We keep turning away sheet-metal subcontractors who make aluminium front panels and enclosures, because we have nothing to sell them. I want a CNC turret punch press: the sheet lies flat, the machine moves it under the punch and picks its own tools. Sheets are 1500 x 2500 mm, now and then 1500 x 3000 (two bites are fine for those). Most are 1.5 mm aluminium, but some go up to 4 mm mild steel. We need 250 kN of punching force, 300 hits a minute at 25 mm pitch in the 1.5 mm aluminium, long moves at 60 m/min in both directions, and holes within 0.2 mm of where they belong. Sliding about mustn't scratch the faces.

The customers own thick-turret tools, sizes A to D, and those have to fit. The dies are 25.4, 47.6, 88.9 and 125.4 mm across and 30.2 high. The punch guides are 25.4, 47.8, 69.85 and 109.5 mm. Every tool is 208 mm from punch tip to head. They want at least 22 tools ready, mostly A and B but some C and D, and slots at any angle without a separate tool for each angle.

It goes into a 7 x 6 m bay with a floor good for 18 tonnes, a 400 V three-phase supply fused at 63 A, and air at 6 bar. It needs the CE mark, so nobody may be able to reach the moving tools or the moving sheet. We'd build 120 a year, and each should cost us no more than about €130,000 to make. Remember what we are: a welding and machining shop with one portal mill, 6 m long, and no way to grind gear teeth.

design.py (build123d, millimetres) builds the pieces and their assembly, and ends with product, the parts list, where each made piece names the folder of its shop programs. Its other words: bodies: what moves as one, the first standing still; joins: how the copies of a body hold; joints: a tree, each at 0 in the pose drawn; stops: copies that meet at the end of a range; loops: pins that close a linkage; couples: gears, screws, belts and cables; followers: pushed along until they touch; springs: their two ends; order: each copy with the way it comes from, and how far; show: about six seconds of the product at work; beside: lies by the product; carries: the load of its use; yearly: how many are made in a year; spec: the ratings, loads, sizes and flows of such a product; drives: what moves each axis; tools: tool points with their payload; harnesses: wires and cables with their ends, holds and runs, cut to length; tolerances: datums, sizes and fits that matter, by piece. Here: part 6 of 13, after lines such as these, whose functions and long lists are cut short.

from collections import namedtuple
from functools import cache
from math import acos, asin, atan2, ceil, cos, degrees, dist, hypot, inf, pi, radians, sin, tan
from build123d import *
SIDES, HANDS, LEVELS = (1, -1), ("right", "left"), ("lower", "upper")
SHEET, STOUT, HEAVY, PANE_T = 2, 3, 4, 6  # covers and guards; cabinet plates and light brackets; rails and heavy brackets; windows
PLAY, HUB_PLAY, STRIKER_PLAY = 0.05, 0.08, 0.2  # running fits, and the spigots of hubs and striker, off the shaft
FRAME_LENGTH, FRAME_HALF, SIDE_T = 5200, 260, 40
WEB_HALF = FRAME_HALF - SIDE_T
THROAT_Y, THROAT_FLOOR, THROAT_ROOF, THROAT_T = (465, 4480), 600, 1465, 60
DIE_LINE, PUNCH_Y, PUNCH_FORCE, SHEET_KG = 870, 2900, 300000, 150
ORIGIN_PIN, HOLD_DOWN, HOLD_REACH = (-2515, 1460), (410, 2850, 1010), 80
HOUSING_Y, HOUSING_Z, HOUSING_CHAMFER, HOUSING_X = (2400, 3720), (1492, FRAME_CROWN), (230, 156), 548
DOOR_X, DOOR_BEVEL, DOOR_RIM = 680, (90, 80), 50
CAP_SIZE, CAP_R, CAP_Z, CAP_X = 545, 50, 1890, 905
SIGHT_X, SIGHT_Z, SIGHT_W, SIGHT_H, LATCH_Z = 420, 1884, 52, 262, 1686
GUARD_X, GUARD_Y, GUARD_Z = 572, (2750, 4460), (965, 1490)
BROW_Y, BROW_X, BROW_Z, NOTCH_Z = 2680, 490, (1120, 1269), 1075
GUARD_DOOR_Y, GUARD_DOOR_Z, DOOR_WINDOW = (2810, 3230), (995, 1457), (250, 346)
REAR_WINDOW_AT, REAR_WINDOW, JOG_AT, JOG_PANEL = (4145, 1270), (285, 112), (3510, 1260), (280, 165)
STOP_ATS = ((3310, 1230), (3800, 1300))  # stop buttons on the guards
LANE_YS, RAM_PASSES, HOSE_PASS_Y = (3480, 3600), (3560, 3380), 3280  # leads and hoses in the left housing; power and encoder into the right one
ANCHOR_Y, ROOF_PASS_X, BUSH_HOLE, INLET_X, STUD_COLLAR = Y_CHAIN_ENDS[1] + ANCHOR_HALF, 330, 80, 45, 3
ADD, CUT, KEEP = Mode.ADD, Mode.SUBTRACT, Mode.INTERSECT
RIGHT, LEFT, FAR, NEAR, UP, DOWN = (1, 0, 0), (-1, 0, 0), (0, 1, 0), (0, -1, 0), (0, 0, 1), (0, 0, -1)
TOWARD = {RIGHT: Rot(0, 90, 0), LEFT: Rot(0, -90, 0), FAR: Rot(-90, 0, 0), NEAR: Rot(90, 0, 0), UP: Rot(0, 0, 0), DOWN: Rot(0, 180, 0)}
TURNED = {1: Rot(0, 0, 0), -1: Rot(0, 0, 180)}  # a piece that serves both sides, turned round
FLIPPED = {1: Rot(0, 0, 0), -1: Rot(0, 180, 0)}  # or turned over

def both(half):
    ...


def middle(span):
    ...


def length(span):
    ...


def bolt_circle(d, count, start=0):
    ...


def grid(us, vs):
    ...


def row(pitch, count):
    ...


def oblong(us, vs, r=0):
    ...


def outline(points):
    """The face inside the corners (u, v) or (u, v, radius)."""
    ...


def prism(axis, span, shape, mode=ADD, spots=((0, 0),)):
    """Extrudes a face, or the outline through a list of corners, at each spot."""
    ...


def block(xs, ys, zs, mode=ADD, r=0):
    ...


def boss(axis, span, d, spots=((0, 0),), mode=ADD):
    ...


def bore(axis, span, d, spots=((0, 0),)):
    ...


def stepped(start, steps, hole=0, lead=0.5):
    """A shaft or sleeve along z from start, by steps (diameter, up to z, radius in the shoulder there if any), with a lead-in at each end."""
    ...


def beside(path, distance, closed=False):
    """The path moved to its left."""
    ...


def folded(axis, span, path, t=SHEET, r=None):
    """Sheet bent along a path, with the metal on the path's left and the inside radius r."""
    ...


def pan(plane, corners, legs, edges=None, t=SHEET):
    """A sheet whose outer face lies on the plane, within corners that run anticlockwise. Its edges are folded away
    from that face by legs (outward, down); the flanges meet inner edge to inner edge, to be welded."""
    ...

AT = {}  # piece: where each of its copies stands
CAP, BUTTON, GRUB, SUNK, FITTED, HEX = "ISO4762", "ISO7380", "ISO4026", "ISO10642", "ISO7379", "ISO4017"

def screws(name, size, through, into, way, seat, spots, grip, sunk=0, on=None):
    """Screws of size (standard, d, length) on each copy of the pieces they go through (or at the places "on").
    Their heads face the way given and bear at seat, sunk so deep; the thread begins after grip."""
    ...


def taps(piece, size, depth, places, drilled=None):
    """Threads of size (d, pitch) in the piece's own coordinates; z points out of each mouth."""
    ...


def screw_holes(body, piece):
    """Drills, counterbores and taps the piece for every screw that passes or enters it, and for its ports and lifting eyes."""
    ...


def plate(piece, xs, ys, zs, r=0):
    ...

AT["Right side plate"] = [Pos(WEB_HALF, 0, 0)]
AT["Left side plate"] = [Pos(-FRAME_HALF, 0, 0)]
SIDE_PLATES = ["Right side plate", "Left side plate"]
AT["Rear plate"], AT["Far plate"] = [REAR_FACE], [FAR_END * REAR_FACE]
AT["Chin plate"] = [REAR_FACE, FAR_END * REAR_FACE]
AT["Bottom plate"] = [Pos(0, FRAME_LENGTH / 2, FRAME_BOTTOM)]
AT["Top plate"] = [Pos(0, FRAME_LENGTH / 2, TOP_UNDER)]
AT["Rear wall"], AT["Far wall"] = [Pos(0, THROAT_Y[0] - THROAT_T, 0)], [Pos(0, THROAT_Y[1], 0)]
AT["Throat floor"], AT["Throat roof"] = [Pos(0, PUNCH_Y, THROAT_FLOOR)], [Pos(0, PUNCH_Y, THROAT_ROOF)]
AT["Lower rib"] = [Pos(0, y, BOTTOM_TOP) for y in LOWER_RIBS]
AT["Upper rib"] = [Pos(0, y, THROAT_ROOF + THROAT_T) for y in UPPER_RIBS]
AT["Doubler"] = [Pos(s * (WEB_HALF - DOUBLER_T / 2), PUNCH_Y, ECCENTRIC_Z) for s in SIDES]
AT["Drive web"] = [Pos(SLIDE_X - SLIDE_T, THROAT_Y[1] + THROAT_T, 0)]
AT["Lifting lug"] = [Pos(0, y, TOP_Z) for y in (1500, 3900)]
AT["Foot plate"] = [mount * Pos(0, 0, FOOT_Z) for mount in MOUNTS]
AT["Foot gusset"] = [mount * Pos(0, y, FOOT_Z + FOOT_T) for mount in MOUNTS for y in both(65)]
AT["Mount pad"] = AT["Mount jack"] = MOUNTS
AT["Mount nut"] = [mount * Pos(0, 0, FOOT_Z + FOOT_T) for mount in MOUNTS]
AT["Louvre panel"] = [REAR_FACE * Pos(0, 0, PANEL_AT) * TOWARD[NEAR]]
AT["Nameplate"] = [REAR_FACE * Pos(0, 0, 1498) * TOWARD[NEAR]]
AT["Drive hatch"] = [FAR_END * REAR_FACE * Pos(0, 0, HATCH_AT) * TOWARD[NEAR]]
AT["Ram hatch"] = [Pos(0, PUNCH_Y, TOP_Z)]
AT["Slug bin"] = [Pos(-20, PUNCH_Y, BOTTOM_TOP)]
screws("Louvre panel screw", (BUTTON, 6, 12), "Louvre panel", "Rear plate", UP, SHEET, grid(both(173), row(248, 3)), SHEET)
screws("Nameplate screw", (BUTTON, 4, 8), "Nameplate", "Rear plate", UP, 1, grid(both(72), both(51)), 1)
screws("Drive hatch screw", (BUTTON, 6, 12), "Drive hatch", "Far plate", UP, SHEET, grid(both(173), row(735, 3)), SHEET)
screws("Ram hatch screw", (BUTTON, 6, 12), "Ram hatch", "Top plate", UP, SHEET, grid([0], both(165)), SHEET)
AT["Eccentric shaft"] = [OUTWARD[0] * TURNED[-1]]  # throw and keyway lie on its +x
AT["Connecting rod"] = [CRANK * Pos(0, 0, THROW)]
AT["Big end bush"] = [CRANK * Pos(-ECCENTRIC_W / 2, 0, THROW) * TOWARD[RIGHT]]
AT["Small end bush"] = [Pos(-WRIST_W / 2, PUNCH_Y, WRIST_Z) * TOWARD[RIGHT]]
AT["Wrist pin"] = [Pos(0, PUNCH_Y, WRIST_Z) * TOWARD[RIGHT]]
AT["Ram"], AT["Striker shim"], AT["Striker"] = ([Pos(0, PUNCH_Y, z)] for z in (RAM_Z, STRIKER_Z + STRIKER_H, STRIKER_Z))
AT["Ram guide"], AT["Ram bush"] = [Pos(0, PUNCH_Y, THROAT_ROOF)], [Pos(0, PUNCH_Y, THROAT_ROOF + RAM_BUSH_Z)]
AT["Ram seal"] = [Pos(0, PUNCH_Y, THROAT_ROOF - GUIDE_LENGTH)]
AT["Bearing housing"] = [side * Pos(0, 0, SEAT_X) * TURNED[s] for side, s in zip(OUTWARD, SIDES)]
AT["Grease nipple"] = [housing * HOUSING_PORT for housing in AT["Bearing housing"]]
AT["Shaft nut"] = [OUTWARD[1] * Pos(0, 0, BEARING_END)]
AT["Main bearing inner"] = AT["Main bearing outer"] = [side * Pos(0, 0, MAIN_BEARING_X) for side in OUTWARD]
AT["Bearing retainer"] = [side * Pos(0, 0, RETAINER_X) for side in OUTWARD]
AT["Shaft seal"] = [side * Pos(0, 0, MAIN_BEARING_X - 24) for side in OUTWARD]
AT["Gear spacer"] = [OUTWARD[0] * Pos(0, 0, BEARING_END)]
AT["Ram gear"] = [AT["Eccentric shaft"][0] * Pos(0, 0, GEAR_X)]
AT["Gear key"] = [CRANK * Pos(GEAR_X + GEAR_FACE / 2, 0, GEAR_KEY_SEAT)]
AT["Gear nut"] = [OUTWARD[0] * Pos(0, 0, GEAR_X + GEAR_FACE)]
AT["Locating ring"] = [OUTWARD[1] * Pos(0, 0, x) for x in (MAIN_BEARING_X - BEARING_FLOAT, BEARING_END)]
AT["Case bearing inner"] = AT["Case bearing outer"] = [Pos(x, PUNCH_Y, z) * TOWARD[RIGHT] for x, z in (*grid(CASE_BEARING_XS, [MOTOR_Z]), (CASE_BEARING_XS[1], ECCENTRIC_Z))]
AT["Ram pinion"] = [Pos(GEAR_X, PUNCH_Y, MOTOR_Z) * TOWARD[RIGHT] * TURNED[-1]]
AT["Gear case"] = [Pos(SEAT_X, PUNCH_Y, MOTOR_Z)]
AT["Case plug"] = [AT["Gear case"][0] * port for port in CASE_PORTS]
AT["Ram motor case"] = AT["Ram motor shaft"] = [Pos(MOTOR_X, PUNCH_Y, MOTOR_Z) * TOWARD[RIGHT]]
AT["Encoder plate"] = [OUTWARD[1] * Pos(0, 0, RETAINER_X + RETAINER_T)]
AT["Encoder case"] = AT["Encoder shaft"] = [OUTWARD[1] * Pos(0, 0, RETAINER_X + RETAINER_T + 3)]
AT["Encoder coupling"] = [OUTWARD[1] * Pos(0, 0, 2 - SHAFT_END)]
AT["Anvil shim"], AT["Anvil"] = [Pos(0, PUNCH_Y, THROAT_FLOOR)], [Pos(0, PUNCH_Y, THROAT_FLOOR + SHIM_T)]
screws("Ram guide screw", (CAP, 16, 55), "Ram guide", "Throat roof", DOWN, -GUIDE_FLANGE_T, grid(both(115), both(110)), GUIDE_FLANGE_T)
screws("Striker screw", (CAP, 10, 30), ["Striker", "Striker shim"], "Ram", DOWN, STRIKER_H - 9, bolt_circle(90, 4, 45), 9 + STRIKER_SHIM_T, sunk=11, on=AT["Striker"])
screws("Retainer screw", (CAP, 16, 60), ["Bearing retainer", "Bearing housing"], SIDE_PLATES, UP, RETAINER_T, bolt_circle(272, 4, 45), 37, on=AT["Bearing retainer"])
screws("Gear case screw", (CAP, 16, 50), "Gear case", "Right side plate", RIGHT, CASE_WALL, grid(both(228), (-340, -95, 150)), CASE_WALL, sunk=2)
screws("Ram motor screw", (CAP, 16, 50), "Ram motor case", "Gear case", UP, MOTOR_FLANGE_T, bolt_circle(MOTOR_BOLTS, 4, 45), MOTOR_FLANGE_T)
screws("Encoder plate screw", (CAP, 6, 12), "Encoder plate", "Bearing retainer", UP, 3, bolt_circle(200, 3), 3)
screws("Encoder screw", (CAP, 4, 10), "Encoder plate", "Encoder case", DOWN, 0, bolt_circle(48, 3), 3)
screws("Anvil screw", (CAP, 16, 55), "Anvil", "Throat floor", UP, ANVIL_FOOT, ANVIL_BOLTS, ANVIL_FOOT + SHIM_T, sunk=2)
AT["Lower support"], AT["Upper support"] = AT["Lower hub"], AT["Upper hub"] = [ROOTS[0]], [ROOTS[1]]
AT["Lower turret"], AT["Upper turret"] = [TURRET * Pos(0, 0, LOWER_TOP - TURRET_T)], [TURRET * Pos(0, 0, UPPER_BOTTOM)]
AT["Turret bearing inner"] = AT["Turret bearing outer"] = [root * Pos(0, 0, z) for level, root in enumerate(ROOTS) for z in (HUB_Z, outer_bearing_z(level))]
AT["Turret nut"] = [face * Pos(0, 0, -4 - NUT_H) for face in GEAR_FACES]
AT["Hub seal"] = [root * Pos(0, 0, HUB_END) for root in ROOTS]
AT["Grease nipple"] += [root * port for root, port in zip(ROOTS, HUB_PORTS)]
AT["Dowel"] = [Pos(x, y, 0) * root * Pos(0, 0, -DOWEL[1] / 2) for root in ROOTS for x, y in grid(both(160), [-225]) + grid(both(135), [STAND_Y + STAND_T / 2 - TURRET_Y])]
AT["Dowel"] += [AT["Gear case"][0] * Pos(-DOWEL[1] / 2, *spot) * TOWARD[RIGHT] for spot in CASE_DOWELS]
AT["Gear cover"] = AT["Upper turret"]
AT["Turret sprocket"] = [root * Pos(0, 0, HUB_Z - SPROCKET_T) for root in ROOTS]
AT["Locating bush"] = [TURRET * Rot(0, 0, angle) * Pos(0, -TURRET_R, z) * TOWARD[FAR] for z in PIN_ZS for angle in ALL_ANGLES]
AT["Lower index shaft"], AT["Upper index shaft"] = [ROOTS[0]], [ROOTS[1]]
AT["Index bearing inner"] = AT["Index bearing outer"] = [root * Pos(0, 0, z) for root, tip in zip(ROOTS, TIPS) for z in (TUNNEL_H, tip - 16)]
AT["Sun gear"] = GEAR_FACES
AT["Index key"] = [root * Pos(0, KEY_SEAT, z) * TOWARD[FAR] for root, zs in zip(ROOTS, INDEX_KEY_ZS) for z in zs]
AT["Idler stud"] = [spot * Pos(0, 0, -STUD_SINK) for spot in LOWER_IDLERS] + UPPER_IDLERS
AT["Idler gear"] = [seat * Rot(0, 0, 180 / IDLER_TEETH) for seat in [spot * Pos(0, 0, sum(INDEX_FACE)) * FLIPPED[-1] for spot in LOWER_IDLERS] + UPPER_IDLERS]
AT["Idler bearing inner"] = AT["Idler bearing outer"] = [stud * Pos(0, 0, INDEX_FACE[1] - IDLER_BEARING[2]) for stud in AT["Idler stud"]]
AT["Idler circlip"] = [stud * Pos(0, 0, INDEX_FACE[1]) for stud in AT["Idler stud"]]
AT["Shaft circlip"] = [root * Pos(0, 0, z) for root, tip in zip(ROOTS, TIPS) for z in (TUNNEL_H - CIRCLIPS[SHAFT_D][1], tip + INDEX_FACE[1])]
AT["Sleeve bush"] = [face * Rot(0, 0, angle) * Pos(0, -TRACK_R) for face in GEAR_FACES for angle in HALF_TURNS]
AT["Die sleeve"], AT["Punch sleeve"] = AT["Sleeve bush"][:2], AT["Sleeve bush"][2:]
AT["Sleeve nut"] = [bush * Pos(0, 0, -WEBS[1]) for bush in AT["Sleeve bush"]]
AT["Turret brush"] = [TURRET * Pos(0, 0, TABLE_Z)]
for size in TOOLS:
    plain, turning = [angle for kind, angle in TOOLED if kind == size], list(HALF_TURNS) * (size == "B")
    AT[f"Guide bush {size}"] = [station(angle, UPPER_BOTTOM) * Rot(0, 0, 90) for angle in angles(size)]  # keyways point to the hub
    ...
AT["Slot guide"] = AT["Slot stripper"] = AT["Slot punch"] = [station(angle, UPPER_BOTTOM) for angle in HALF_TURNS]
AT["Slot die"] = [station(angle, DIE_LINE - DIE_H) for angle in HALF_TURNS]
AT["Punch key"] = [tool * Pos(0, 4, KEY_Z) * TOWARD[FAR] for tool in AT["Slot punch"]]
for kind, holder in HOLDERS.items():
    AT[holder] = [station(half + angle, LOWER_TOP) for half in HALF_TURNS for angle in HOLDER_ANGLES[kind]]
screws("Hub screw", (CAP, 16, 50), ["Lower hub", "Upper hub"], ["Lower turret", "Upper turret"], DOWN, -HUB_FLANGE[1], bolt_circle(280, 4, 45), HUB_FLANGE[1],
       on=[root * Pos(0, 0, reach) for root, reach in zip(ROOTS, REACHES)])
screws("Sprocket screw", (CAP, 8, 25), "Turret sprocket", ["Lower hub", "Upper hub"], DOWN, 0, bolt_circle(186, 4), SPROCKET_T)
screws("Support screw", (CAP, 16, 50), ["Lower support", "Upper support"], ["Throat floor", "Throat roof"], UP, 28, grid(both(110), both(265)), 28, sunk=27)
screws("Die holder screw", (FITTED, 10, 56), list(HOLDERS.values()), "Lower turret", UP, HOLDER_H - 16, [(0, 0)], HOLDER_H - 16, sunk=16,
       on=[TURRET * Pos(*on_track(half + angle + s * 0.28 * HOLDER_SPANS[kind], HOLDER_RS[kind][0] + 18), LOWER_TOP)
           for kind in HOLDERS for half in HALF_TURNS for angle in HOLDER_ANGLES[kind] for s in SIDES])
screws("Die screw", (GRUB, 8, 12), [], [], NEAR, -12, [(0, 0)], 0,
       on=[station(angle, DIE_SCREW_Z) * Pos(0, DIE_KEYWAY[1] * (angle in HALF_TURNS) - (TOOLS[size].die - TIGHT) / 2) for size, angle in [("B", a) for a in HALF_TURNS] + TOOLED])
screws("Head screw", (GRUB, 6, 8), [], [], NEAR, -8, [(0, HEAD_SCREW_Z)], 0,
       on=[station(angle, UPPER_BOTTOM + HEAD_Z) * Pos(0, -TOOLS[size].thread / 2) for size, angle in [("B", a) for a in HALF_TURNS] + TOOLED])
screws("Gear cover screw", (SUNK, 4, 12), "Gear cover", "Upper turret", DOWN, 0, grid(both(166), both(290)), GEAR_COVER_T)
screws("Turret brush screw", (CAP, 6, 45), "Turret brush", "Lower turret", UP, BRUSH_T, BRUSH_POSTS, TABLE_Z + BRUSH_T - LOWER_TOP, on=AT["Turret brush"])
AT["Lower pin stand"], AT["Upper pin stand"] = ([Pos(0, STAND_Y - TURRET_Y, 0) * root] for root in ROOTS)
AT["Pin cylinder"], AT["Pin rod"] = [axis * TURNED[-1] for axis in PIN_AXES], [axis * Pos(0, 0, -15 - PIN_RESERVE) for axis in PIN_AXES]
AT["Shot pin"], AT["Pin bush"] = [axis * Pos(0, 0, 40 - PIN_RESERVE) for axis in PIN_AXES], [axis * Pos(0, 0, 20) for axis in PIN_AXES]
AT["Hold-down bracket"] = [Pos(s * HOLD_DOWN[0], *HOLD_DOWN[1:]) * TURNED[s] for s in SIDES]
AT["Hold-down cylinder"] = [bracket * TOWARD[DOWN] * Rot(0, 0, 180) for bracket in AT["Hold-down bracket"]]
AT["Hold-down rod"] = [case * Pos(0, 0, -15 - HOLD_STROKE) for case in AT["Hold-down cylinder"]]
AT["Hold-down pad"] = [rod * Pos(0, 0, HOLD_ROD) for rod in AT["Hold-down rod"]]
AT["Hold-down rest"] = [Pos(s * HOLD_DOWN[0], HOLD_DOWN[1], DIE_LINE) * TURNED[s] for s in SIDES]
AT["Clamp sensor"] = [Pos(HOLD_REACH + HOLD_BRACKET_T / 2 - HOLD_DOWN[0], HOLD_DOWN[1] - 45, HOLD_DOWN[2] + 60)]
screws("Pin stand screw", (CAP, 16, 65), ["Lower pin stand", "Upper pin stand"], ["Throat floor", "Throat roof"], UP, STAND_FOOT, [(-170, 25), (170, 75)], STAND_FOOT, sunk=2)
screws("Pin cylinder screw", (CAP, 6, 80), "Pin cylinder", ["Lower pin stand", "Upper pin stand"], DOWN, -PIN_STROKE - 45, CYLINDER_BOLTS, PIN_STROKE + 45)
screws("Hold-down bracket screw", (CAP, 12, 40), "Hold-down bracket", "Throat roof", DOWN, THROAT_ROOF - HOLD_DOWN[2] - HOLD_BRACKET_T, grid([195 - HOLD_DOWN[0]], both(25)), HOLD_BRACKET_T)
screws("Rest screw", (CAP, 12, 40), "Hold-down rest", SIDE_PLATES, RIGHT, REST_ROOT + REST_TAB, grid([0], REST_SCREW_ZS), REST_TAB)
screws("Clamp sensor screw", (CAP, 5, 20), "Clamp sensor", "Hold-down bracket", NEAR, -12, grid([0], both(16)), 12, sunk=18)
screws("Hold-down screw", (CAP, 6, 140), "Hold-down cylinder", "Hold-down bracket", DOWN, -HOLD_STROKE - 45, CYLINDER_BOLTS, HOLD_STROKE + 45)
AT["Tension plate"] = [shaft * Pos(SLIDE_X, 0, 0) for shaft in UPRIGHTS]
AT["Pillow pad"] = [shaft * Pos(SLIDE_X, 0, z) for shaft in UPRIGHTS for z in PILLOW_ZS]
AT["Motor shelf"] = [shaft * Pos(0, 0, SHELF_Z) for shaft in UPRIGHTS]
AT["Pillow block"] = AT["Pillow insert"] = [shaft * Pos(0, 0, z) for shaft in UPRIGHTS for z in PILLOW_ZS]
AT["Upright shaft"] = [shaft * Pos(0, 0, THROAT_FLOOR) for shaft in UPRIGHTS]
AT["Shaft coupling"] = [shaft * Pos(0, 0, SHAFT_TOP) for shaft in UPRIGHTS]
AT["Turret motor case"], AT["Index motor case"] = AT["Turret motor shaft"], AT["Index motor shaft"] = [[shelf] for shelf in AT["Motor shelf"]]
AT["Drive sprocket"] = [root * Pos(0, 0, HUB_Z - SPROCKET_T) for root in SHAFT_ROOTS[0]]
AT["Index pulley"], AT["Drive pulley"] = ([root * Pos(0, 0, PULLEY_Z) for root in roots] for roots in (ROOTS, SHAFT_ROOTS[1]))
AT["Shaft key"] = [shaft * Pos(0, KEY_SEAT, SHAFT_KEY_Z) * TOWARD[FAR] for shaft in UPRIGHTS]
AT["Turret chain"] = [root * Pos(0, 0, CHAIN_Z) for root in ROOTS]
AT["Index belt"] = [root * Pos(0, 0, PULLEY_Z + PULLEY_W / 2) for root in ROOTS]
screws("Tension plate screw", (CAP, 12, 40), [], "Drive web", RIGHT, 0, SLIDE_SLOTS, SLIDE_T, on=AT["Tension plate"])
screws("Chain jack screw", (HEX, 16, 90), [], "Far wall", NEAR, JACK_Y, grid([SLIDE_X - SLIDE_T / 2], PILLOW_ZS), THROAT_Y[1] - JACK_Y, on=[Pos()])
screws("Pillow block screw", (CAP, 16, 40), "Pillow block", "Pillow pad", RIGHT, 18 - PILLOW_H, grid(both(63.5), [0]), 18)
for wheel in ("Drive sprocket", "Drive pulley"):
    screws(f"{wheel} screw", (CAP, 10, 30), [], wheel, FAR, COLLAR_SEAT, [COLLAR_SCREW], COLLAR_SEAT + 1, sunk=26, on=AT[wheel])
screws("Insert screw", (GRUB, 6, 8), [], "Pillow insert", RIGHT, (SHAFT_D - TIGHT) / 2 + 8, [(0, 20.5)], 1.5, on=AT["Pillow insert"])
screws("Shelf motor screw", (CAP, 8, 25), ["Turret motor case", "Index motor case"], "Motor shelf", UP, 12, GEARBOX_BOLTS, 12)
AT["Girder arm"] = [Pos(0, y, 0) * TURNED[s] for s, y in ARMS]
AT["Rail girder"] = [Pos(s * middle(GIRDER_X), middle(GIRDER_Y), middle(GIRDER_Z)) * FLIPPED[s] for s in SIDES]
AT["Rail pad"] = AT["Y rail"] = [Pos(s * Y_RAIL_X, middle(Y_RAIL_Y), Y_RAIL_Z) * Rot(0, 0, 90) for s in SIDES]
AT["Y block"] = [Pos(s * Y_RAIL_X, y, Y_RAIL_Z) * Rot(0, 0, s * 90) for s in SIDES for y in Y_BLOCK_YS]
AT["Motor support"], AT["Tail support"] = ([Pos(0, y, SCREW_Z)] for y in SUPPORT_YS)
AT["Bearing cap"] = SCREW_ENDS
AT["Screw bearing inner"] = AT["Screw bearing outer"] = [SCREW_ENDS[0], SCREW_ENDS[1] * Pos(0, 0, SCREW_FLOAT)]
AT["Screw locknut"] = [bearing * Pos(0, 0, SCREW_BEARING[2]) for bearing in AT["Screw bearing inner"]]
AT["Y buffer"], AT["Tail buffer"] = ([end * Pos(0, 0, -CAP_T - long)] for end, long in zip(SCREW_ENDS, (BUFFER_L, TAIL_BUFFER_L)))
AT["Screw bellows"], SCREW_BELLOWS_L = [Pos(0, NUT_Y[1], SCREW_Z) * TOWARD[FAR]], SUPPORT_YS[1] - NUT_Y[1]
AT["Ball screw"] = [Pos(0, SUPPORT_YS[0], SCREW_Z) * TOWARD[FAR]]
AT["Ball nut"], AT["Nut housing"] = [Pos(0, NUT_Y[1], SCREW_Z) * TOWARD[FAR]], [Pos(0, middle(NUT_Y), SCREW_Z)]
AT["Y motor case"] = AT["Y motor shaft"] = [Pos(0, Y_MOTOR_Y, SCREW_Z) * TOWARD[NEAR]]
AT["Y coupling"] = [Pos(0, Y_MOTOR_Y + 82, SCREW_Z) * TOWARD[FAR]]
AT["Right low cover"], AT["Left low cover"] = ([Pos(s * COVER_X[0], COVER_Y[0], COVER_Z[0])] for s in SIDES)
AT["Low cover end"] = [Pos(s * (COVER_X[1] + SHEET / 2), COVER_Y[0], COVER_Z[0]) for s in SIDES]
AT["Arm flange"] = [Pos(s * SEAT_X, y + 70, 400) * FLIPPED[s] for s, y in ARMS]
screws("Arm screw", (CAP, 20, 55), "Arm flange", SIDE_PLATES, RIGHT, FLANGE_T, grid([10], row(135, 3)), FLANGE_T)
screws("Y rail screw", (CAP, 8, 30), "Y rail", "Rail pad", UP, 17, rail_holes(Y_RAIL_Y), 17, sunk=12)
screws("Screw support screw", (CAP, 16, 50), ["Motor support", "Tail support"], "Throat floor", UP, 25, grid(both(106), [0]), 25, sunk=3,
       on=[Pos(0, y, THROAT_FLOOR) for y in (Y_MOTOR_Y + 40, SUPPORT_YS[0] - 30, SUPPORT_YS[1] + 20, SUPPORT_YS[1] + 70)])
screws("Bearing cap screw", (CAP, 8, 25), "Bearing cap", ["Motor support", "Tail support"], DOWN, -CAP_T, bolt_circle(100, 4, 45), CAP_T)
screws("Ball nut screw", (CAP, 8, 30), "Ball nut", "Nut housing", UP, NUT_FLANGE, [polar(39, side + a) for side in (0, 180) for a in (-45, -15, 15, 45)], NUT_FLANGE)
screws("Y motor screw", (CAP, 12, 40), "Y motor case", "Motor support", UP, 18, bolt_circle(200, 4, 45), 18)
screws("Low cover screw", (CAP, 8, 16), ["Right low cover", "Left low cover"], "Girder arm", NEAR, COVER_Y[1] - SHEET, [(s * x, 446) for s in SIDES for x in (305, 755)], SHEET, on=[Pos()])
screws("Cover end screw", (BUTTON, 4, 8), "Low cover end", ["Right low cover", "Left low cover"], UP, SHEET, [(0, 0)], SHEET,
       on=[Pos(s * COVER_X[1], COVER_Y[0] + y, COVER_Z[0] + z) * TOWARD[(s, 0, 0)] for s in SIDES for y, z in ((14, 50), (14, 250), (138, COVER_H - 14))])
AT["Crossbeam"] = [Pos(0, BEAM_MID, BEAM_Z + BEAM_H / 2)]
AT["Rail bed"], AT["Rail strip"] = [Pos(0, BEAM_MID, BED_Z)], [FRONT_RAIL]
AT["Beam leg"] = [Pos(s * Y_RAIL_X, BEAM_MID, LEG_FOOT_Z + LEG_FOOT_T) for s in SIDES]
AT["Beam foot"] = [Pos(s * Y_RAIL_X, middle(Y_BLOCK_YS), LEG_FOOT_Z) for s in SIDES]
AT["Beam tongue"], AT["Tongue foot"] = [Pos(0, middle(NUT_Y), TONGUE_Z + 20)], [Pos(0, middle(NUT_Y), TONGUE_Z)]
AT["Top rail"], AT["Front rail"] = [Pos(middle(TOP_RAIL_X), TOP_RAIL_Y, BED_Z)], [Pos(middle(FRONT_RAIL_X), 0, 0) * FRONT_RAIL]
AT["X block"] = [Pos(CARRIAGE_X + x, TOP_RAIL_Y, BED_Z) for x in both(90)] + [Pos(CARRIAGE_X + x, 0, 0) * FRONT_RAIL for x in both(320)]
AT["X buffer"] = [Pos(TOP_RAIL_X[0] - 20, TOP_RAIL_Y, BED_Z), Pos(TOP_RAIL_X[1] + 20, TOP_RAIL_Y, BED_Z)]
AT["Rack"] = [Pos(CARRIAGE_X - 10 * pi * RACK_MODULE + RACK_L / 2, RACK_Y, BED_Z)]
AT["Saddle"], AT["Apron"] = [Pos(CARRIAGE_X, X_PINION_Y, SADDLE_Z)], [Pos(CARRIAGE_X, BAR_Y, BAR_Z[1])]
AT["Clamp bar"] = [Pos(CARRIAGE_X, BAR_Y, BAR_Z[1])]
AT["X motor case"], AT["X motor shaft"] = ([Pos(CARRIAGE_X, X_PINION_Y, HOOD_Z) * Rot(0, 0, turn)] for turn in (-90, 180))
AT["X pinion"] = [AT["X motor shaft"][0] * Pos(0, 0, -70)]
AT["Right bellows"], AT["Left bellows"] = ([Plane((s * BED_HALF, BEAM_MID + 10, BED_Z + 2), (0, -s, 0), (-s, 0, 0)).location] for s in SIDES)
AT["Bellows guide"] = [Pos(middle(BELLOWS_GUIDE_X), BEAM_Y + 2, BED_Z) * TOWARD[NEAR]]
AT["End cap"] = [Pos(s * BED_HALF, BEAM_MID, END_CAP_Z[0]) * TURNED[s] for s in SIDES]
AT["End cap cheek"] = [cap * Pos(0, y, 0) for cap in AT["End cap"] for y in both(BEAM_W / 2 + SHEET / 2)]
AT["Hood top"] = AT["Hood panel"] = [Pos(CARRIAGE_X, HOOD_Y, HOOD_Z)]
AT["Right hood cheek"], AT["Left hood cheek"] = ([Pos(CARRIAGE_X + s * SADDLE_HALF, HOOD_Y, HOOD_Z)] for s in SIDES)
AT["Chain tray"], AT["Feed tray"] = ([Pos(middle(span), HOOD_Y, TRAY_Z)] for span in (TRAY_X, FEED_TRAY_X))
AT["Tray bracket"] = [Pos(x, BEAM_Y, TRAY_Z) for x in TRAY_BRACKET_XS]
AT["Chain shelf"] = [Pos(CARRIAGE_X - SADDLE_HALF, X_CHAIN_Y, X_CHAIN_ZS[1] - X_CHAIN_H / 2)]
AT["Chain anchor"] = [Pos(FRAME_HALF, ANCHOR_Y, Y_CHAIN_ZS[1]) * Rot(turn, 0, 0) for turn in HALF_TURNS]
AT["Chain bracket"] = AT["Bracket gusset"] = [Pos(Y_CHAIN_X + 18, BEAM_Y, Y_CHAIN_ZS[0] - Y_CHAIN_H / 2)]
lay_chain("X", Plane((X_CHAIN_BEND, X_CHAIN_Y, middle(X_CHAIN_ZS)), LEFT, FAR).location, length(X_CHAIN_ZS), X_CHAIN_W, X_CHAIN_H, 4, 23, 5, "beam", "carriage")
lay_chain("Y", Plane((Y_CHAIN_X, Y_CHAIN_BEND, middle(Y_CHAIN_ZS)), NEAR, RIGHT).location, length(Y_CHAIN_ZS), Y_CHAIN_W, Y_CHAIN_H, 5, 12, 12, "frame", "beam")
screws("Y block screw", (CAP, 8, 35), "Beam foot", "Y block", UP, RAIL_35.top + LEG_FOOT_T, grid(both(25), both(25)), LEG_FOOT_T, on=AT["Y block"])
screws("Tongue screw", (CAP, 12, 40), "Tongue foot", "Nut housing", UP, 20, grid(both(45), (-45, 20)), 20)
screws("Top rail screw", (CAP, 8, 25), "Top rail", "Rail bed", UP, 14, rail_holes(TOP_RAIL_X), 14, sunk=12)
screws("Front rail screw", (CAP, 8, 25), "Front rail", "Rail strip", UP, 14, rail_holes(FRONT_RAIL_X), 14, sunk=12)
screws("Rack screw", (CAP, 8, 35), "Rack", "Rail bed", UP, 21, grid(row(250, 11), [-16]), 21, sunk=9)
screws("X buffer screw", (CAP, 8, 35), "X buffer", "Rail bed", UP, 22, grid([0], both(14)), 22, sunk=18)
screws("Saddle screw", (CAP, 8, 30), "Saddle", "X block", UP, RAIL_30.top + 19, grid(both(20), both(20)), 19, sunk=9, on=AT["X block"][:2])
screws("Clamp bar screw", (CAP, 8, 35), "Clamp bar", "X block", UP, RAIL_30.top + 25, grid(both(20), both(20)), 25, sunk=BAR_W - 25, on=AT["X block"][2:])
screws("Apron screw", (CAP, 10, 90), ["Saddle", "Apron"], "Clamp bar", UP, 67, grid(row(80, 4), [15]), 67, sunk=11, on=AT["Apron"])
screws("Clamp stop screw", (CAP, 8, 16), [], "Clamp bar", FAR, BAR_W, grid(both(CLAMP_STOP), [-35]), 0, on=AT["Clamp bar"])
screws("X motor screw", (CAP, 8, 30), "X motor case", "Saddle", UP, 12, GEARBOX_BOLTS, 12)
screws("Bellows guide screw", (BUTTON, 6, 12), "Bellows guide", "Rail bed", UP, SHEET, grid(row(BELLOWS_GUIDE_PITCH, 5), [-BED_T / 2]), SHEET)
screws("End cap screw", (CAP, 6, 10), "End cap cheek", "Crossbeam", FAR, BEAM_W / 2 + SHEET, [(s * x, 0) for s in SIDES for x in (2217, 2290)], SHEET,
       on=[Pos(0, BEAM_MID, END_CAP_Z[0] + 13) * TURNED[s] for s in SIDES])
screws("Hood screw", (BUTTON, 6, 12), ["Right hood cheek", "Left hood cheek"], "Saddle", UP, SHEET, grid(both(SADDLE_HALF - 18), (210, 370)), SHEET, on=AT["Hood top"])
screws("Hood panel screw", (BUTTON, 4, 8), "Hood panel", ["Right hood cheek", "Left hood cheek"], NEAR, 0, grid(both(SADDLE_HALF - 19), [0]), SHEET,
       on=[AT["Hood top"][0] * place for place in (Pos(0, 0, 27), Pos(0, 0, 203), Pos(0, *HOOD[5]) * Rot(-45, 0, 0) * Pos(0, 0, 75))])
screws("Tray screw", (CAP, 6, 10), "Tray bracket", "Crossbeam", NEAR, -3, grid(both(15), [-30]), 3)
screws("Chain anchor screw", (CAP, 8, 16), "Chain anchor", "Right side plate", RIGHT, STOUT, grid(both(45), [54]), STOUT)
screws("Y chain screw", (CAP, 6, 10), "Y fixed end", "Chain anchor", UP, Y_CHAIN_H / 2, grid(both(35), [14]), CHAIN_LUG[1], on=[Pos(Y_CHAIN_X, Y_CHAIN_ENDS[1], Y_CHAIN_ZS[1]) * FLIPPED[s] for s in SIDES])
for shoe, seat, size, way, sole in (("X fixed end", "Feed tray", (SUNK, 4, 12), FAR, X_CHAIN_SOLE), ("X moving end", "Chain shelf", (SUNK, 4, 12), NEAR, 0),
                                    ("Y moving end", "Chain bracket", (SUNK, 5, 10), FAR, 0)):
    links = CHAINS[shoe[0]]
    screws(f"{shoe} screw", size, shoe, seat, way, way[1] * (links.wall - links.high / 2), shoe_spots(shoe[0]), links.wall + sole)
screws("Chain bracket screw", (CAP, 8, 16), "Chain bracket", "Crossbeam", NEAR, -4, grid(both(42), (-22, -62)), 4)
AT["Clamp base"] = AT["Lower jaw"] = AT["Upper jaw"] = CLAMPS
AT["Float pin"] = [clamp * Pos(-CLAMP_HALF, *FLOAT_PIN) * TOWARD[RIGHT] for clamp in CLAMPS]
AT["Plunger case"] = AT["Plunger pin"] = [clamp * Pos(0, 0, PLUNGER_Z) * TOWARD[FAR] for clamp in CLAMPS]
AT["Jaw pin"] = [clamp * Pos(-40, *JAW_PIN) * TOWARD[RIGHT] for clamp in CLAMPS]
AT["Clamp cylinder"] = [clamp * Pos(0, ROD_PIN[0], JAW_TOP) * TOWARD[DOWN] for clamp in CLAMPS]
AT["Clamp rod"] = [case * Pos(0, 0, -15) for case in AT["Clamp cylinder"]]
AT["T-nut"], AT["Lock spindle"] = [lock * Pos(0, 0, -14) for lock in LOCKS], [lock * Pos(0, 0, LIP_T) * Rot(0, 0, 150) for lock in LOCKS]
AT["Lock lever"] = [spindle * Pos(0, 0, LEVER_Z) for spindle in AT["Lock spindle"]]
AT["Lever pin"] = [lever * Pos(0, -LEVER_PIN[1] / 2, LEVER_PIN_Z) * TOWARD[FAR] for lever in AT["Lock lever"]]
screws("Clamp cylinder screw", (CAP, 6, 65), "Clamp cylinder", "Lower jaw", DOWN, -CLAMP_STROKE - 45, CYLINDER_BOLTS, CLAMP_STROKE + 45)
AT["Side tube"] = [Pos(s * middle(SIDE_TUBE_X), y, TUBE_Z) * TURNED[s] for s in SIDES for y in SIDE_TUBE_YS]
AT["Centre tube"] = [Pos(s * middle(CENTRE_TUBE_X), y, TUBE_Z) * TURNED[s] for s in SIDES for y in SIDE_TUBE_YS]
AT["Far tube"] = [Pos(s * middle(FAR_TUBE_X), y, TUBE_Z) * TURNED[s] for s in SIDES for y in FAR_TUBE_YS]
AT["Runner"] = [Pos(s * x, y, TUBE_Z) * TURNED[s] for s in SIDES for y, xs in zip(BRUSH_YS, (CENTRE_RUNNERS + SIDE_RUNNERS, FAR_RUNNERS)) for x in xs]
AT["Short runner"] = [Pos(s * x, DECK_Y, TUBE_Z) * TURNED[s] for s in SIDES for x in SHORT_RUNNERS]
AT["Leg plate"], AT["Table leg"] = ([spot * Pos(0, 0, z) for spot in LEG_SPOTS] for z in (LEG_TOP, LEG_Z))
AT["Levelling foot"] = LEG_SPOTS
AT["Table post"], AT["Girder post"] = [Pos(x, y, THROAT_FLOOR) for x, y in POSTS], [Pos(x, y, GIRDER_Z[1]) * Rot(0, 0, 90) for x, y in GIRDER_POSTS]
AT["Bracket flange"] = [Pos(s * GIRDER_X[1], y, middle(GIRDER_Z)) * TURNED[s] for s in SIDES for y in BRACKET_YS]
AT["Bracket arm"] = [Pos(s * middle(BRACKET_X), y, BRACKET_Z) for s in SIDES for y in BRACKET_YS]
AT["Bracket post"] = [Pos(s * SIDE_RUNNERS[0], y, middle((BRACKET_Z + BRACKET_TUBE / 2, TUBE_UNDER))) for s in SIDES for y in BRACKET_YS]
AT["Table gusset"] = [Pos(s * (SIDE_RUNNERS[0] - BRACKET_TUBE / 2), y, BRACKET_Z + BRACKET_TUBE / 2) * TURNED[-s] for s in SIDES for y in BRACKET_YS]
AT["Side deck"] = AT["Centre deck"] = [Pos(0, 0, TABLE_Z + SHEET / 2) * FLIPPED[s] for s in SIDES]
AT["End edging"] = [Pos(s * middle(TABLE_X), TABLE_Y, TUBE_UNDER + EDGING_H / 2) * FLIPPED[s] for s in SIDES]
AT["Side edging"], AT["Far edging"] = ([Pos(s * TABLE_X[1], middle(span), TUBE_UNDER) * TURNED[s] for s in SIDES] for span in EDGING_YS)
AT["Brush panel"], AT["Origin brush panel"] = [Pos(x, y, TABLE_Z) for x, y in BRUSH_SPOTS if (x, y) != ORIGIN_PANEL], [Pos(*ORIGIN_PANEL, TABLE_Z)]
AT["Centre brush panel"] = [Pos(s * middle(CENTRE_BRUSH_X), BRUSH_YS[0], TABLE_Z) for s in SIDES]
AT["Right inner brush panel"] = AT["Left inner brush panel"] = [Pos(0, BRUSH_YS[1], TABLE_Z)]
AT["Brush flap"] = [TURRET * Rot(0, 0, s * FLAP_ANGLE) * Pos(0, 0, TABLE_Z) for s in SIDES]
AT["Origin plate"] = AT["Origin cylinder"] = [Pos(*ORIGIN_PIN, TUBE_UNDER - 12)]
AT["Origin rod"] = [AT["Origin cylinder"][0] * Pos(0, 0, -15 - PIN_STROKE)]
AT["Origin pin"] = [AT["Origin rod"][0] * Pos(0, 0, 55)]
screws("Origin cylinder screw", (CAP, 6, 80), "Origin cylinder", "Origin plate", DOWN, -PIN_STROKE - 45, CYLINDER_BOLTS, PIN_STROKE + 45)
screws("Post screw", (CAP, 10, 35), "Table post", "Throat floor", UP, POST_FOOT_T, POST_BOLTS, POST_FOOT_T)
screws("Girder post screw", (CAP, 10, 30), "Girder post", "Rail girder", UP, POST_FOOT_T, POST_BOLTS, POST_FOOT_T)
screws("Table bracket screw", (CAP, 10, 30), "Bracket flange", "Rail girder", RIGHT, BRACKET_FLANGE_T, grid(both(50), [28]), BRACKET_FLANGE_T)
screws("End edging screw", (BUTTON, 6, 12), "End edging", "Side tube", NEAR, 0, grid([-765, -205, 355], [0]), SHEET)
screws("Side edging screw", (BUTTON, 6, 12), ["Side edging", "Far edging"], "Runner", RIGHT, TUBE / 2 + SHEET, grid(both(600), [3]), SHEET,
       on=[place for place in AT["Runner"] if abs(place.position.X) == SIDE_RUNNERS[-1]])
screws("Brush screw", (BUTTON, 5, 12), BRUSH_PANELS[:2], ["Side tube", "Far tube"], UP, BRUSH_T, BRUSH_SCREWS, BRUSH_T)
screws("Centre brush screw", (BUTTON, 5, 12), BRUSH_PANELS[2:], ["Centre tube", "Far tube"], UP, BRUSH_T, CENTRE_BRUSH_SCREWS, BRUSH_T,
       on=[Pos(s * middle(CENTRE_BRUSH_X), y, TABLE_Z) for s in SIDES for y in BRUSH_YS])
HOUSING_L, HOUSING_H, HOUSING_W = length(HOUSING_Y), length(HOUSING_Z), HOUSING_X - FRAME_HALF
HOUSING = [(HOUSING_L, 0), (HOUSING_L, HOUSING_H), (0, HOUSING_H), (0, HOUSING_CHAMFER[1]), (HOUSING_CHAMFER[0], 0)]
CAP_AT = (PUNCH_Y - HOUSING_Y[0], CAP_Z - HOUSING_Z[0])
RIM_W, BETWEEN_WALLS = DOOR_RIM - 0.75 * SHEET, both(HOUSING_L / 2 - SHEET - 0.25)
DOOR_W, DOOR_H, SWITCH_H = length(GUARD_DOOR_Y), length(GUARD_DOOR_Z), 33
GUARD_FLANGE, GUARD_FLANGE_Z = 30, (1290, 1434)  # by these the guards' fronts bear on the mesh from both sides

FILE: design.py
BROW = [(BROW_Y, BROW_Z[1]), (GUARD_Y[0], BROW_Z[0])]
BROW_SLOPE = Plane((0, middle((BROW_Y, GUARD_Y[0])), middle(BROW_Z)), RIGHT, (0, -length(BROW_Z), BROW_Y - GUARD_Y[0]))
AT["Right housing"], AT["Left housing"] = ([Pos(s * FRAME_HALF, HOUSING_Y[0], HOUSING_Z[0])] for s in SIDES)
AT["Right housing door"], AT["Left housing door"] = ([Pos(s * DOOR_X, HOUSING_Y[0], HOUSING_Z[0])] for s in SIDES)
AT["Door rim"] = [Pos(s * (DOOR_X - DOOR_BEVEL[1] - DOOR_RIM + RIM_W / 2), HOUSING_Y[0], HOUSING_Z[0]) for s in SIDES]
AT["Motor cap"], AT["Cap grille"] = [Pos(DOOR_X, PUNCH_Y, CAP_Z)], [Pos(CAP_X, PUNCH_Y, CAP_Z)]
AT["Sight pane"] = [Pos(SIGHT_X, HOUSING_Y[0] + SHEET, SIGHT_Z)]
AT["Latch base"] = AT["Latch lever"] = AT["Latch keeper"] = [Pos(s * 470, HOUSING_Y[0], LATCH_Z) * FLIPPED[s] for s in SIDES]
FLAP_HINGE, FLAP_HINGE_YS = (HOUSING_X + 1, HOUSING_Z[1] + 6), (HOUSING_Y[0] + 50, HOUSING_Y[1] - 50)  # the doors lift like flaps
STRUT_ENDS, STRUT_STROKE, STRUT_BOSS, STRUT_EYE = ((526, 1735), (572, 2120)), 200, 14, 10  # a shut door's weight balances its strut
STRUT_PAD, STRUT_PAD_END = (40, 520, 6), 60  # carries the strut's moment along the sheet's free edge; the boss stands so far from one end
HOUSING_LIP, DOOR_CHANNEL = 30, (42, 34)  # stiffen the hinged edges of housing and door
STRUT_RUN = [b - a for a, b in zip(*STRUT_ENDS)]
STRUT_L, STRUT_LEAN = hypot(*STRUT_RUN), degrees(atan2(*STRUT_RUN))
AT["Strut boss"] = [Pos(s * x, HOUSING_Y[0] + SHEET, z) * TOWARD[FAR] * TURNED[-up] for s in SIDES for (x, z), up in zip(STRUT_ENDS, SIDES)]
AT["Door channel"] = [rim * Pos(0, HOUSING_L / 2, HOUSING_H - SHEET) for rim in AT["Door rim"]]
AT["Strut pin"] = [place * Pos(0, 0, STRUT_BOSS) for place in AT["Strut boss"]]
AT["Strut tube"] = AT["Strut rod"] = [Pos((pin * Pos(0, 0, STRUT_EYE / 2)).position) * Rot(0, s * STRUT_LEAN, 0) for s, pin in zip(SIDES, AT["Strut pin"][::2])]
for part in ("guard side", "guard front", "guard roof", "throat guard"):
    AT[f"Right {part}"], AT[f"Left {part}"] = [Pos()], [Pos()]
AT["Guard mesh"], AT["Guard plate"] = [Pos()], [Pos(0, BROW_Y, 1362)]
GUARD_DOORS, MAGNET_SCREWS = ["Guard door", "Left guard door"], both(22)
AT["Guard door"], AT["Left guard door"] = ([Pos(s * GUARD_X, middle(GUARD_DOOR_Y), middle(GUARD_DOOR_Z)) * FLIPPED[s]] for s in SIDES)
AT["Door pane"] = [AT[door][0] * Pos(-SHEET, -10, 0) for door in GUARD_DOORS]
AT["Door handle"] = [Pos(s * GUARD_X, GUARD_DOOR_Y[1] - 45, 1280) * FLIPPED[s] for s in SIDES]
AT["Door magnet"] = [Pos(s * (GUARD_X - SHEET), GUARD_DOOR_Y[1] - 45, THROAT_ROOF - SHEET - SWITCH_H) * TURNED[s] for s in SIDES]
AT["Door switch"] = [magnet * Pos(-15, 0, 0) for magnet in AT["Door magnet"]]
AT["Housing switch"] = [Pos(HOUSING_X + 4, HOUSING_Y[1] - SHEET - SWITCH_H, 1600) * TOWARD[FAR]]
AT["Housing magnet"] = [AT["Housing switch"][0] * Pos(15, 0, SWITCH_H - 12)]
AT["Rear pane"] = [Pos(s * (GUARD_X - SHEET), *REAR_WINDOW_AT) * TURNED[s] for s in SIDES]
AT["Jog panel"] = [Pos(s * GUARD_X, *JOG_AT) * TURNED[s] for s in SIDES]
AT["Warp sensor"] = [Pos(304, GUARD_Y[0] + SHEET, 993)]
HOUSINGS, GUARD_SIDES, GUARD_ROOFS = ([f"Right {part}", f"Left {part}"] for part in ("housing", "guard side", "guard roof"))
screws("Housing screw", (CAP, 8, 16), HOUSINGS, SIDE_PLATES, UP, SHEET, [(0, 0)], SHEET,
       on=[Pos(s * FRAME_HALF, y, z) * TOWARD[(s, 0, 0)] for s in SIDES for y in (HOUSING_Y[0] + 22, HOUSING_Y[1] - 22) for z in (1700, 2200)])
screws("Throat guard screw", (BUTTON, 6, 12), ["Right throat guard", "Left throat guard"], SIDE_PLATES, UP, SHEET, [(0, 0)], SHEET,
       on=[Pos(s * FRAME_HALF, y, z) * TOWARD[(s, 0, 0)] for s in SIDES for y, z in (*grid((2520, 3350, 4180), [THROAT_FLOOR - 17]), (THROAT_Y[1] + 22, 930))])
taps("Strut boss", (6, 1), STRUT_BOSS + 2, [Pos(0, 0, STRUT_BOSS)])
screws("Motor cap screw", (BUTTON, 4, 8), "Right housing door", "Motor cap", LEFT, -SHEET, grid(both(170), both(CAP_SIZE / 2 - 15)), SHEET, on=AT["Motor cap"])
screws("Sight pane screw", (BUTTON, 4, 8), "Right housing", "Sight pane", NEAR, -SHEET, grid(both(37), both(82)) + grid([0], both(142)), SHEET, on=AT["Sight pane"])
screws("Guard screw", (CAP, 8, 16), GUARD_ROOFS, SIDE_PLATES, UP, SHEET, [(0, 0)], SHEET,
       on=[Pos(s * FRAME_HALF, y, GUARD_Z[1] - 11) * TOWARD[(s, 0, 0)] for s in SIDES for y in (2740, 3750, 4390)])
screws("Guard mesh screw", (CAP, 6, 12), "Guard mesh", "Throat roof", DOWN, THROAT_ROOF - SHEET, grid(both(190), [BROW_Y + 25]), SHEET)
screws("Guard plate screw", (BUTTON, 4, 8), "Guard plate", "Guard mesh", NEAR, -SHEET, grid(row(248, 3), both(76)), SHEET)
screws("Handle screw", (BUTTON, 5, 12), GUARD_DOORS, "Door handle", LEFT, -SHEET, grid([0], both(48)), SHEET, on=AT["Door handle"])
screws("Door magnet screw", (BUTTON, 5, 12), GUARD_DOORS, "Door magnet", RIGHT, SHEET, grid(MAGNET_SCREWS, [0]), SHEET, on=AT["Door magnet"])
screws("Housing magnet screw", (BUTTON, 4, 8), "Door rim", "Housing magnet", UP, 12 + SHEET, grid([-7.5], MAGNET_SCREWS), SHEET, on=AT["Housing magnet"])
screws("Door switch screw", (BUTTON, 4, 8), GUARD_ROOFS, "Door switch", UP, SWITCH_H + SHEET, grid([-15], both(22)), SHEET, on=AT["Door switch"])
screws("Housing switch screw", (BUTTON, 4, 8), "Right housing", "Housing switch", UP, SWITCH_H + SHEET, grid([-15], both(22)), SHEET, on=AT["Housing switch"])
screws("Jog panel screw", (BUTTON, 4, 8), GUARD_SIDES, "Jog panel", LEFT, -SHEET, grid(both(130), [0]), SHEET, on=AT["Jog panel"])
screws("Warp sensor screw", (BUTTON, 4, 8), "Right guard front", "Warp sensor", NEAR, -SHEET, grid(both(15), both(14)), SHEET, on=AT["Warp sensor"])


def housing(piece, side):
    """The lip under its hinged edge is welded to both end walls."""
    start, corner = 2 * SHEET + 1, 3 * SHEET
    with BuildPart() as body:
        folded("x", (start, HOUSING_W), [*HOUSING, (BROW_Y - HOUSING_Y[0], 0)])
        flanges = (HOUSING_CHAMFER[1] + 8, HOUSING_H - 20)
        folded("z", flanges, [(0, 36), (0, 0), (start + 10, 0)])
        folded("z", flanges, [(start + 10, HOUSING_L), (0, HOUSING_L), (0, HOUSING_L - 36)])
        block((HOUSING_W - start, HOUSING_W), (0, HOUSING_L), (HOUSING_H - corner, HOUSING_H), CUT)
        folded("y", (corner, HOUSING_L - corner), [(HOUSING_W, HOUSING_H - HOUSING_LIP), (HOUSING_W, HOUSING_H), (HOUSING_W - 2 * start, HOUSING_H)])
        block((HOUSING_W - SHEET, HOUSING_W), [HOUSING_L / 2 + y for y in BETWEEN_WALLS], (HOUSING_H - HOUSING_LIP, HOUSING_H - corner))
        if side > 0:
            prism("y", (0, SHEET), oblong(both(SIGHT_W / 2), both(SIGHT_H / 2), SIGHT_W / 2), CUT, [(SIGHT_X - FRAME_HALF, SIGHT_Z - HOUSING_Z[0])])
        else:
            bore("y", (0, SHEET), 22.3, [(INLET_X, SERVICES["Air unit"][1] - HOUSING_Z[0])])
            mirror(about=Plane.YZ, mode=Mode.REPLACE)
        screw_holes(body, piece)
    return body.part


def make_right_housing():
    return housing("Right housing", 1)


def make_left_housing():
    return housing("Left housing", -1)


def housing_door(piece, side):
    with BuildPart() as door:
        pan(Plane.YZ, beside(HOUSING, DOOR_BEVEL[0], closed=True), [DOOR_BEVEL])
        if side > 0:
            with BuildSketch(Plane.YZ) as opening:  # under the cap
                with Locations(CAP_AT):
                    Rectangle(CAP_SIZE - 24, CAP_SIZE - 56)
                chamfer(opening.vertices(), 35)
            extrude(opening.sketch, SHEET, dir=LEFT, mode=CUT)
        else:
            mirror(about=Plane.YZ, mode=Mode.REPLACE)
        screw_holes(door, piece)
    return door.part


def make_right_housing_door():
    return housing_door("Right housing door", 1)


def make_left_housing_door():
    return housing_door("Left housing door", -1)


def make_door_rim():
    """Welded round the door's bevel; it carries hinges, latch, strut and, on the right, the switch's magnet."""
    with BuildPart() as rim:
        folded("x", both(RIM_W / 2), [(HOUSING_L / 2 + 0.25, 0), *HOUSING, (HOUSING_L / 2 - 0.25, 0)])
        screw_holes(rim, "Door rim")
    return rim.part


def make_door_channel():
    """Welded under the rim's top and to its ends, it closes a box that keeps the door from twisting on its strut."""
    half, deep = DOOR_CHANNEL[0] / 2, DOOR_CHANNEL[1]
    with BuildPart() as channel:
        folded("y", BETWEEN_WALLS, [(-half, 0), (-half, -deep), (half, -deep), (half, 0)])
        chamfer(channel.edges().filter_by(Axis.X).group_by(Axis.Z)[-1], SHEET)  # clears the rim's bends
    return channel.part


def make_motor_cap():
    half, deep, straight = CAP_SIZE / 2, CAP_X - DOOR_X - SHEET, CAP_SIZE / 2 - CAP_R - 10
    with BuildPart() as cap:
        folded("x", (0, deep), [(half, 0.25), (half, half), (-half, half), (-half, -half), (half, -half), (half, -0.25)], r=CAP_R - SHEET)
        block((0, 6), both(straight + 2), both(half), CUT)
        folded("y", both(straight), [(12, half), (0, half), (0, half - 26)])
        folded("y", both(straight), [(0, 26 - half), (0, -half), (12, -half)])
        screw_holes(cap, "Motor cap")
    return cap.part


def make_cap_grille():
    with BuildPart() as grille:
        with BuildSketch(Plane.YZ):
            RectangleRounded(CAP_SIZE, CAP_SIZE, CAP_R)
            with Locations((0, 18)):
                with PolarLocations(186, 30):
                    SlotOverall(76, 15, rotation=40, mode=CUT)
                with PolarLocations(115, 12):
                    SlotOverall(52, 14, rotation=-40, mode=CUT)
                with PolarLocations(58, 6):
                    SlotOverall(40, 14, rotation=40, mode=CUT)
                Circle(12, mode=CUT)
        extrude(amount=SHEET, dir=LEFT)
    return grille.part


def make_strut_boss():
    with BuildPart() as body:
        block(both(STRUT_PAD[0] / 2), (-STRUT_PAD_END, STRUT_PAD[1] - STRUT_PAD_END), (0, STRUT_PAD[2]), r=8)
        boss("z", (0, STRUT_BOSS), 20)
        screw_holes(body, "Strut boss")
    return body.part


def make_strut_pin():
    with BuildPart() as pin:
        stepped(-11, [(6, 0), (8, STRUT_EYE), (13, STRUT_EYE + 5.5)])
        prism("z", (STRUT_EYE + 2, STRUT_EYE + 6), bolt_circle(4.6, 6), CUT)
    return pin.part


def strut_eye(z, toward):
    wide = both(STRUT_EYE / 2 - 0.1)
    prism("y", wide, [(-9, z + toward * 20), (-9, z - toward * 9, 8), (9, z - toward * 9, 8), (9, z + toward * 20)][::toward])
    bore("y", wide, 8.1, [(0, z)])


def make_strut_tube():
    mouth = STRUT_L - STRUT_STROKE - 80
    with BuildPart() as body:
        stepped(mouth, [(22, STRUT_L - 18)], lead=2)
        bore("z", (mouth, mouth + 20), 10)
        bore("z", (mouth + 20, STRUT_L - 30), 19)
        strut_eye(STRUT_L, -1)
    return body.part


def make_strut_rod():
    with BuildPart() as rod:
        stepped(18, [(10 - PLAY, STRUT_L - 60), (19 - PLAY, STRUT_L - 45)])
        strut_eye(0, 1)
    return rod.part


def make_sight_pane():
    return plate("Sight pane", both(48), (0, PANE_T), both(155))


LATCH_PIVOT, KEEPER_X = (0, -9), 112


def make_latch_base():
    with BuildPart() as base:
        block((-12, 70), (-2, 0), both(16))
        for zs in ((-16, -13), (13, 16)):
            block(both(9), (-16, 0), zs)
        boss("z", both(16), 5, [LATCH_PIVOT])
    return base.part


def make_latch_lever():
    with BuildPart() as lever:
        prism("z", both(12.9), [(-5, -4, 4), (60, -4), (60, -2), (68, -2), (68, -6), (126, -6), (126, -11), (85, -20), (55, -20), (-5, -14, 4)])
        bore("z", both(13), 5.1, [LATCH_PIVOT])
        block((KEEPER_X - 22, KEEPER_X + 5), (-20, 0), both(8.5), CUT)  # the loop that drops over the keeper
    return lever.part


def make_latch_keeper():
    with BuildPart() as keeper:
        block((KEEPER_X - 12, KEEPER_X + 14), (-2, 0), both(19))
        block((KEEPER_X - 4, KEEPER_X + 4), (-15, 0), both(7))
    return keeper.part


def guard_side(piece, side):
    facet = Plane((BROW_X, BROW_Y, 0), (GUARD_X - BROW_X, GUARD_Y[0] - BROW_Y, 0), (GUARD_Y[0] - BROW_Y, BROW_X - GUARD_X, 0))
    wide = hypot(GUARD_X - BROW_X, GUARD_Y[0] - BROW_Y) - 3
    with BuildPart() as guard:
        folded("z", GUARD_Z, [(BROW_X, BROW_Y), (GUARD_X, GUARD_Y[0]), (GUARD_X, GUARD_Y[1]),
                              (FRAME_HALF + SHEET, GUARD_Y[1]), (FRAME_HALF + SHEET, THROAT_Y[1] + 40)])  # its last leg bears on the far column
        with BuildSketch(facet):
            Polygon((-1, GUARD_Z[0]), (wide, GUARD_Z[0]), (wide, BROW_Z[0]), (-1, BROW_Z[1]), align=None)
        extrude(amount=SHEET + 1, both=True, mode=CUT)
        wall = (GUARD_X - SHEET, GUARD_X)
        prism("x", wall, oblong(both(DOOR_W / 2 + 3), both(DOOR_H / 2 + 3)), CUT, [(middle(GUARD_DOOR_Y), middle(GUARD_DOOR_Z))])
        prism("x", wall, oblong(*(both(v / 2) for v in REAR_WINDOW), 6), CUT, [REAR_WINDOW_AT])
        prism("x", wall, oblong(both(115), both(58), 6), CUT, [JOG_AT])
        bore("x", wall, 22.3, [STOP_ATS[side < 0]])  # 22 hole
        if side < 0:
            mirror(about=Plane.YZ, mode=Mode.REPLACE)
        screw_holes(guard, piece)
    return guard.part


def make_right_guard_side():
    return guard_side("Right guard side", 1)


def make_left_guard_side():
    return guard_side("Left guard side", -1)


def guard_flange(x, toward):
    """Folded inward at x from the brow's sheet, which runs on toward +x (1) or -x (-1); a relief at each end."""
    low, high = GUARD_FLANGE_Z
    block(sorted((x, x + toward * (2 * SHEET + 1))), (BROW_Y, BROW_Y + SHEET), (low - SHEET, high + SHEET), CUT)
    folded("z", GUARD_FLANGE_Z, [(x, BROW_Y + GUARD_FLANGE), (x, BROW_Y), (x + toward * 10, BROW_Y)][::toward])


def guard_front(piece, side):
    """Its outer edge follows the facet of the guard's side."""
    brow, edge, slope = beside([(BROW_X, BROW_Y), (GUARD_X, GUARD_Y[0])], SHEET)[0][0], GUARD_X - 2 * SHEET, dist(*BROW) / 2
    with BuildPart() as guard:
        folded("x", (FRAME_HALF + 1, edge), [(BROW_Y, GUARD_Z[1]), *BROW, (GUARD_Y[0], GUARD_Z[0])])
        block((brow, GUARD_X), (BROW_Y, GUARD_Y[0]), (BROW_Z[1], GUARD_Z[1]), CUT)
        with BuildSketch(BROW_SLOPE):
            add(outline([(brow, slope + 5), (brow, slope - 3.6), (edge, 1.8 - slope), (GUARD_X, 1.8 - slope), (GUARD_X, slope + 5)]))
        extrude(amount=3 * SHEET, both=True, mode=CUT)
        guard_flange(FRAME_HALF, 1)
        if side < 0:
            mirror(about=Plane.YZ, mode=Mode.REPLACE)
        screw_holes(guard, piece)
    return guard.part


def make_right_guard_front():
    return guard_front("Right guard front", 1)


def make_left_guard_front():
    return guard_front("Left guard front", -1)


def guard_roof(piece, side):
    edge, notch, span = FRAME_HALF + 2 * SHEET + 1, (HOLD_DOWN[1] - 50, HOLD_DOWN[1] + 50), (THROAT_ROOF - SHEET, THROAT_ROOF)
    inside = beside([(edge, BROW_Y), (BROW_X, BROW_Y), (GUARD_X, GUARD_Y[0]), (GUARD_X, GUARD_Y[1]), (edge, GUARD_Y[1])], SHEET)
    with BuildPart() as roof:
        prism("z", span, [inside[0], *((*corner, SHEET) for corner in inside[1:-1]), inside[-1]])
        block((WEB_HALF, HOLD_DOWN[0] - 70), notch, span, CUT, r=5)
        for ys in ((BROW_Y + 8, notch[0] - 5), (notch[1] + 5, GUARD_Y[1] - 8)):
            folded("y", ys, [(FRAME_HALF, GUARD_Z[1]), (FRAME_HALF, span[0]), (edge + 10, span[0])])  # onto the frame
        bore("z", span, BUSH_HOLE, [(ROOF_PASS_X, middle(LANE_YS))])
        if side < 0:
            mirror(about=Plane.YZ, mode=Mode.REPLACE)
        screw_holes(roof, piece)
        tie_slots(piece)
    return roof.part


def make_right_guard_roof():
    return guard_roof("Right guard roof", 1)


def make_left_guard_roof():
    return guard_roof("Left guard roof", -1)
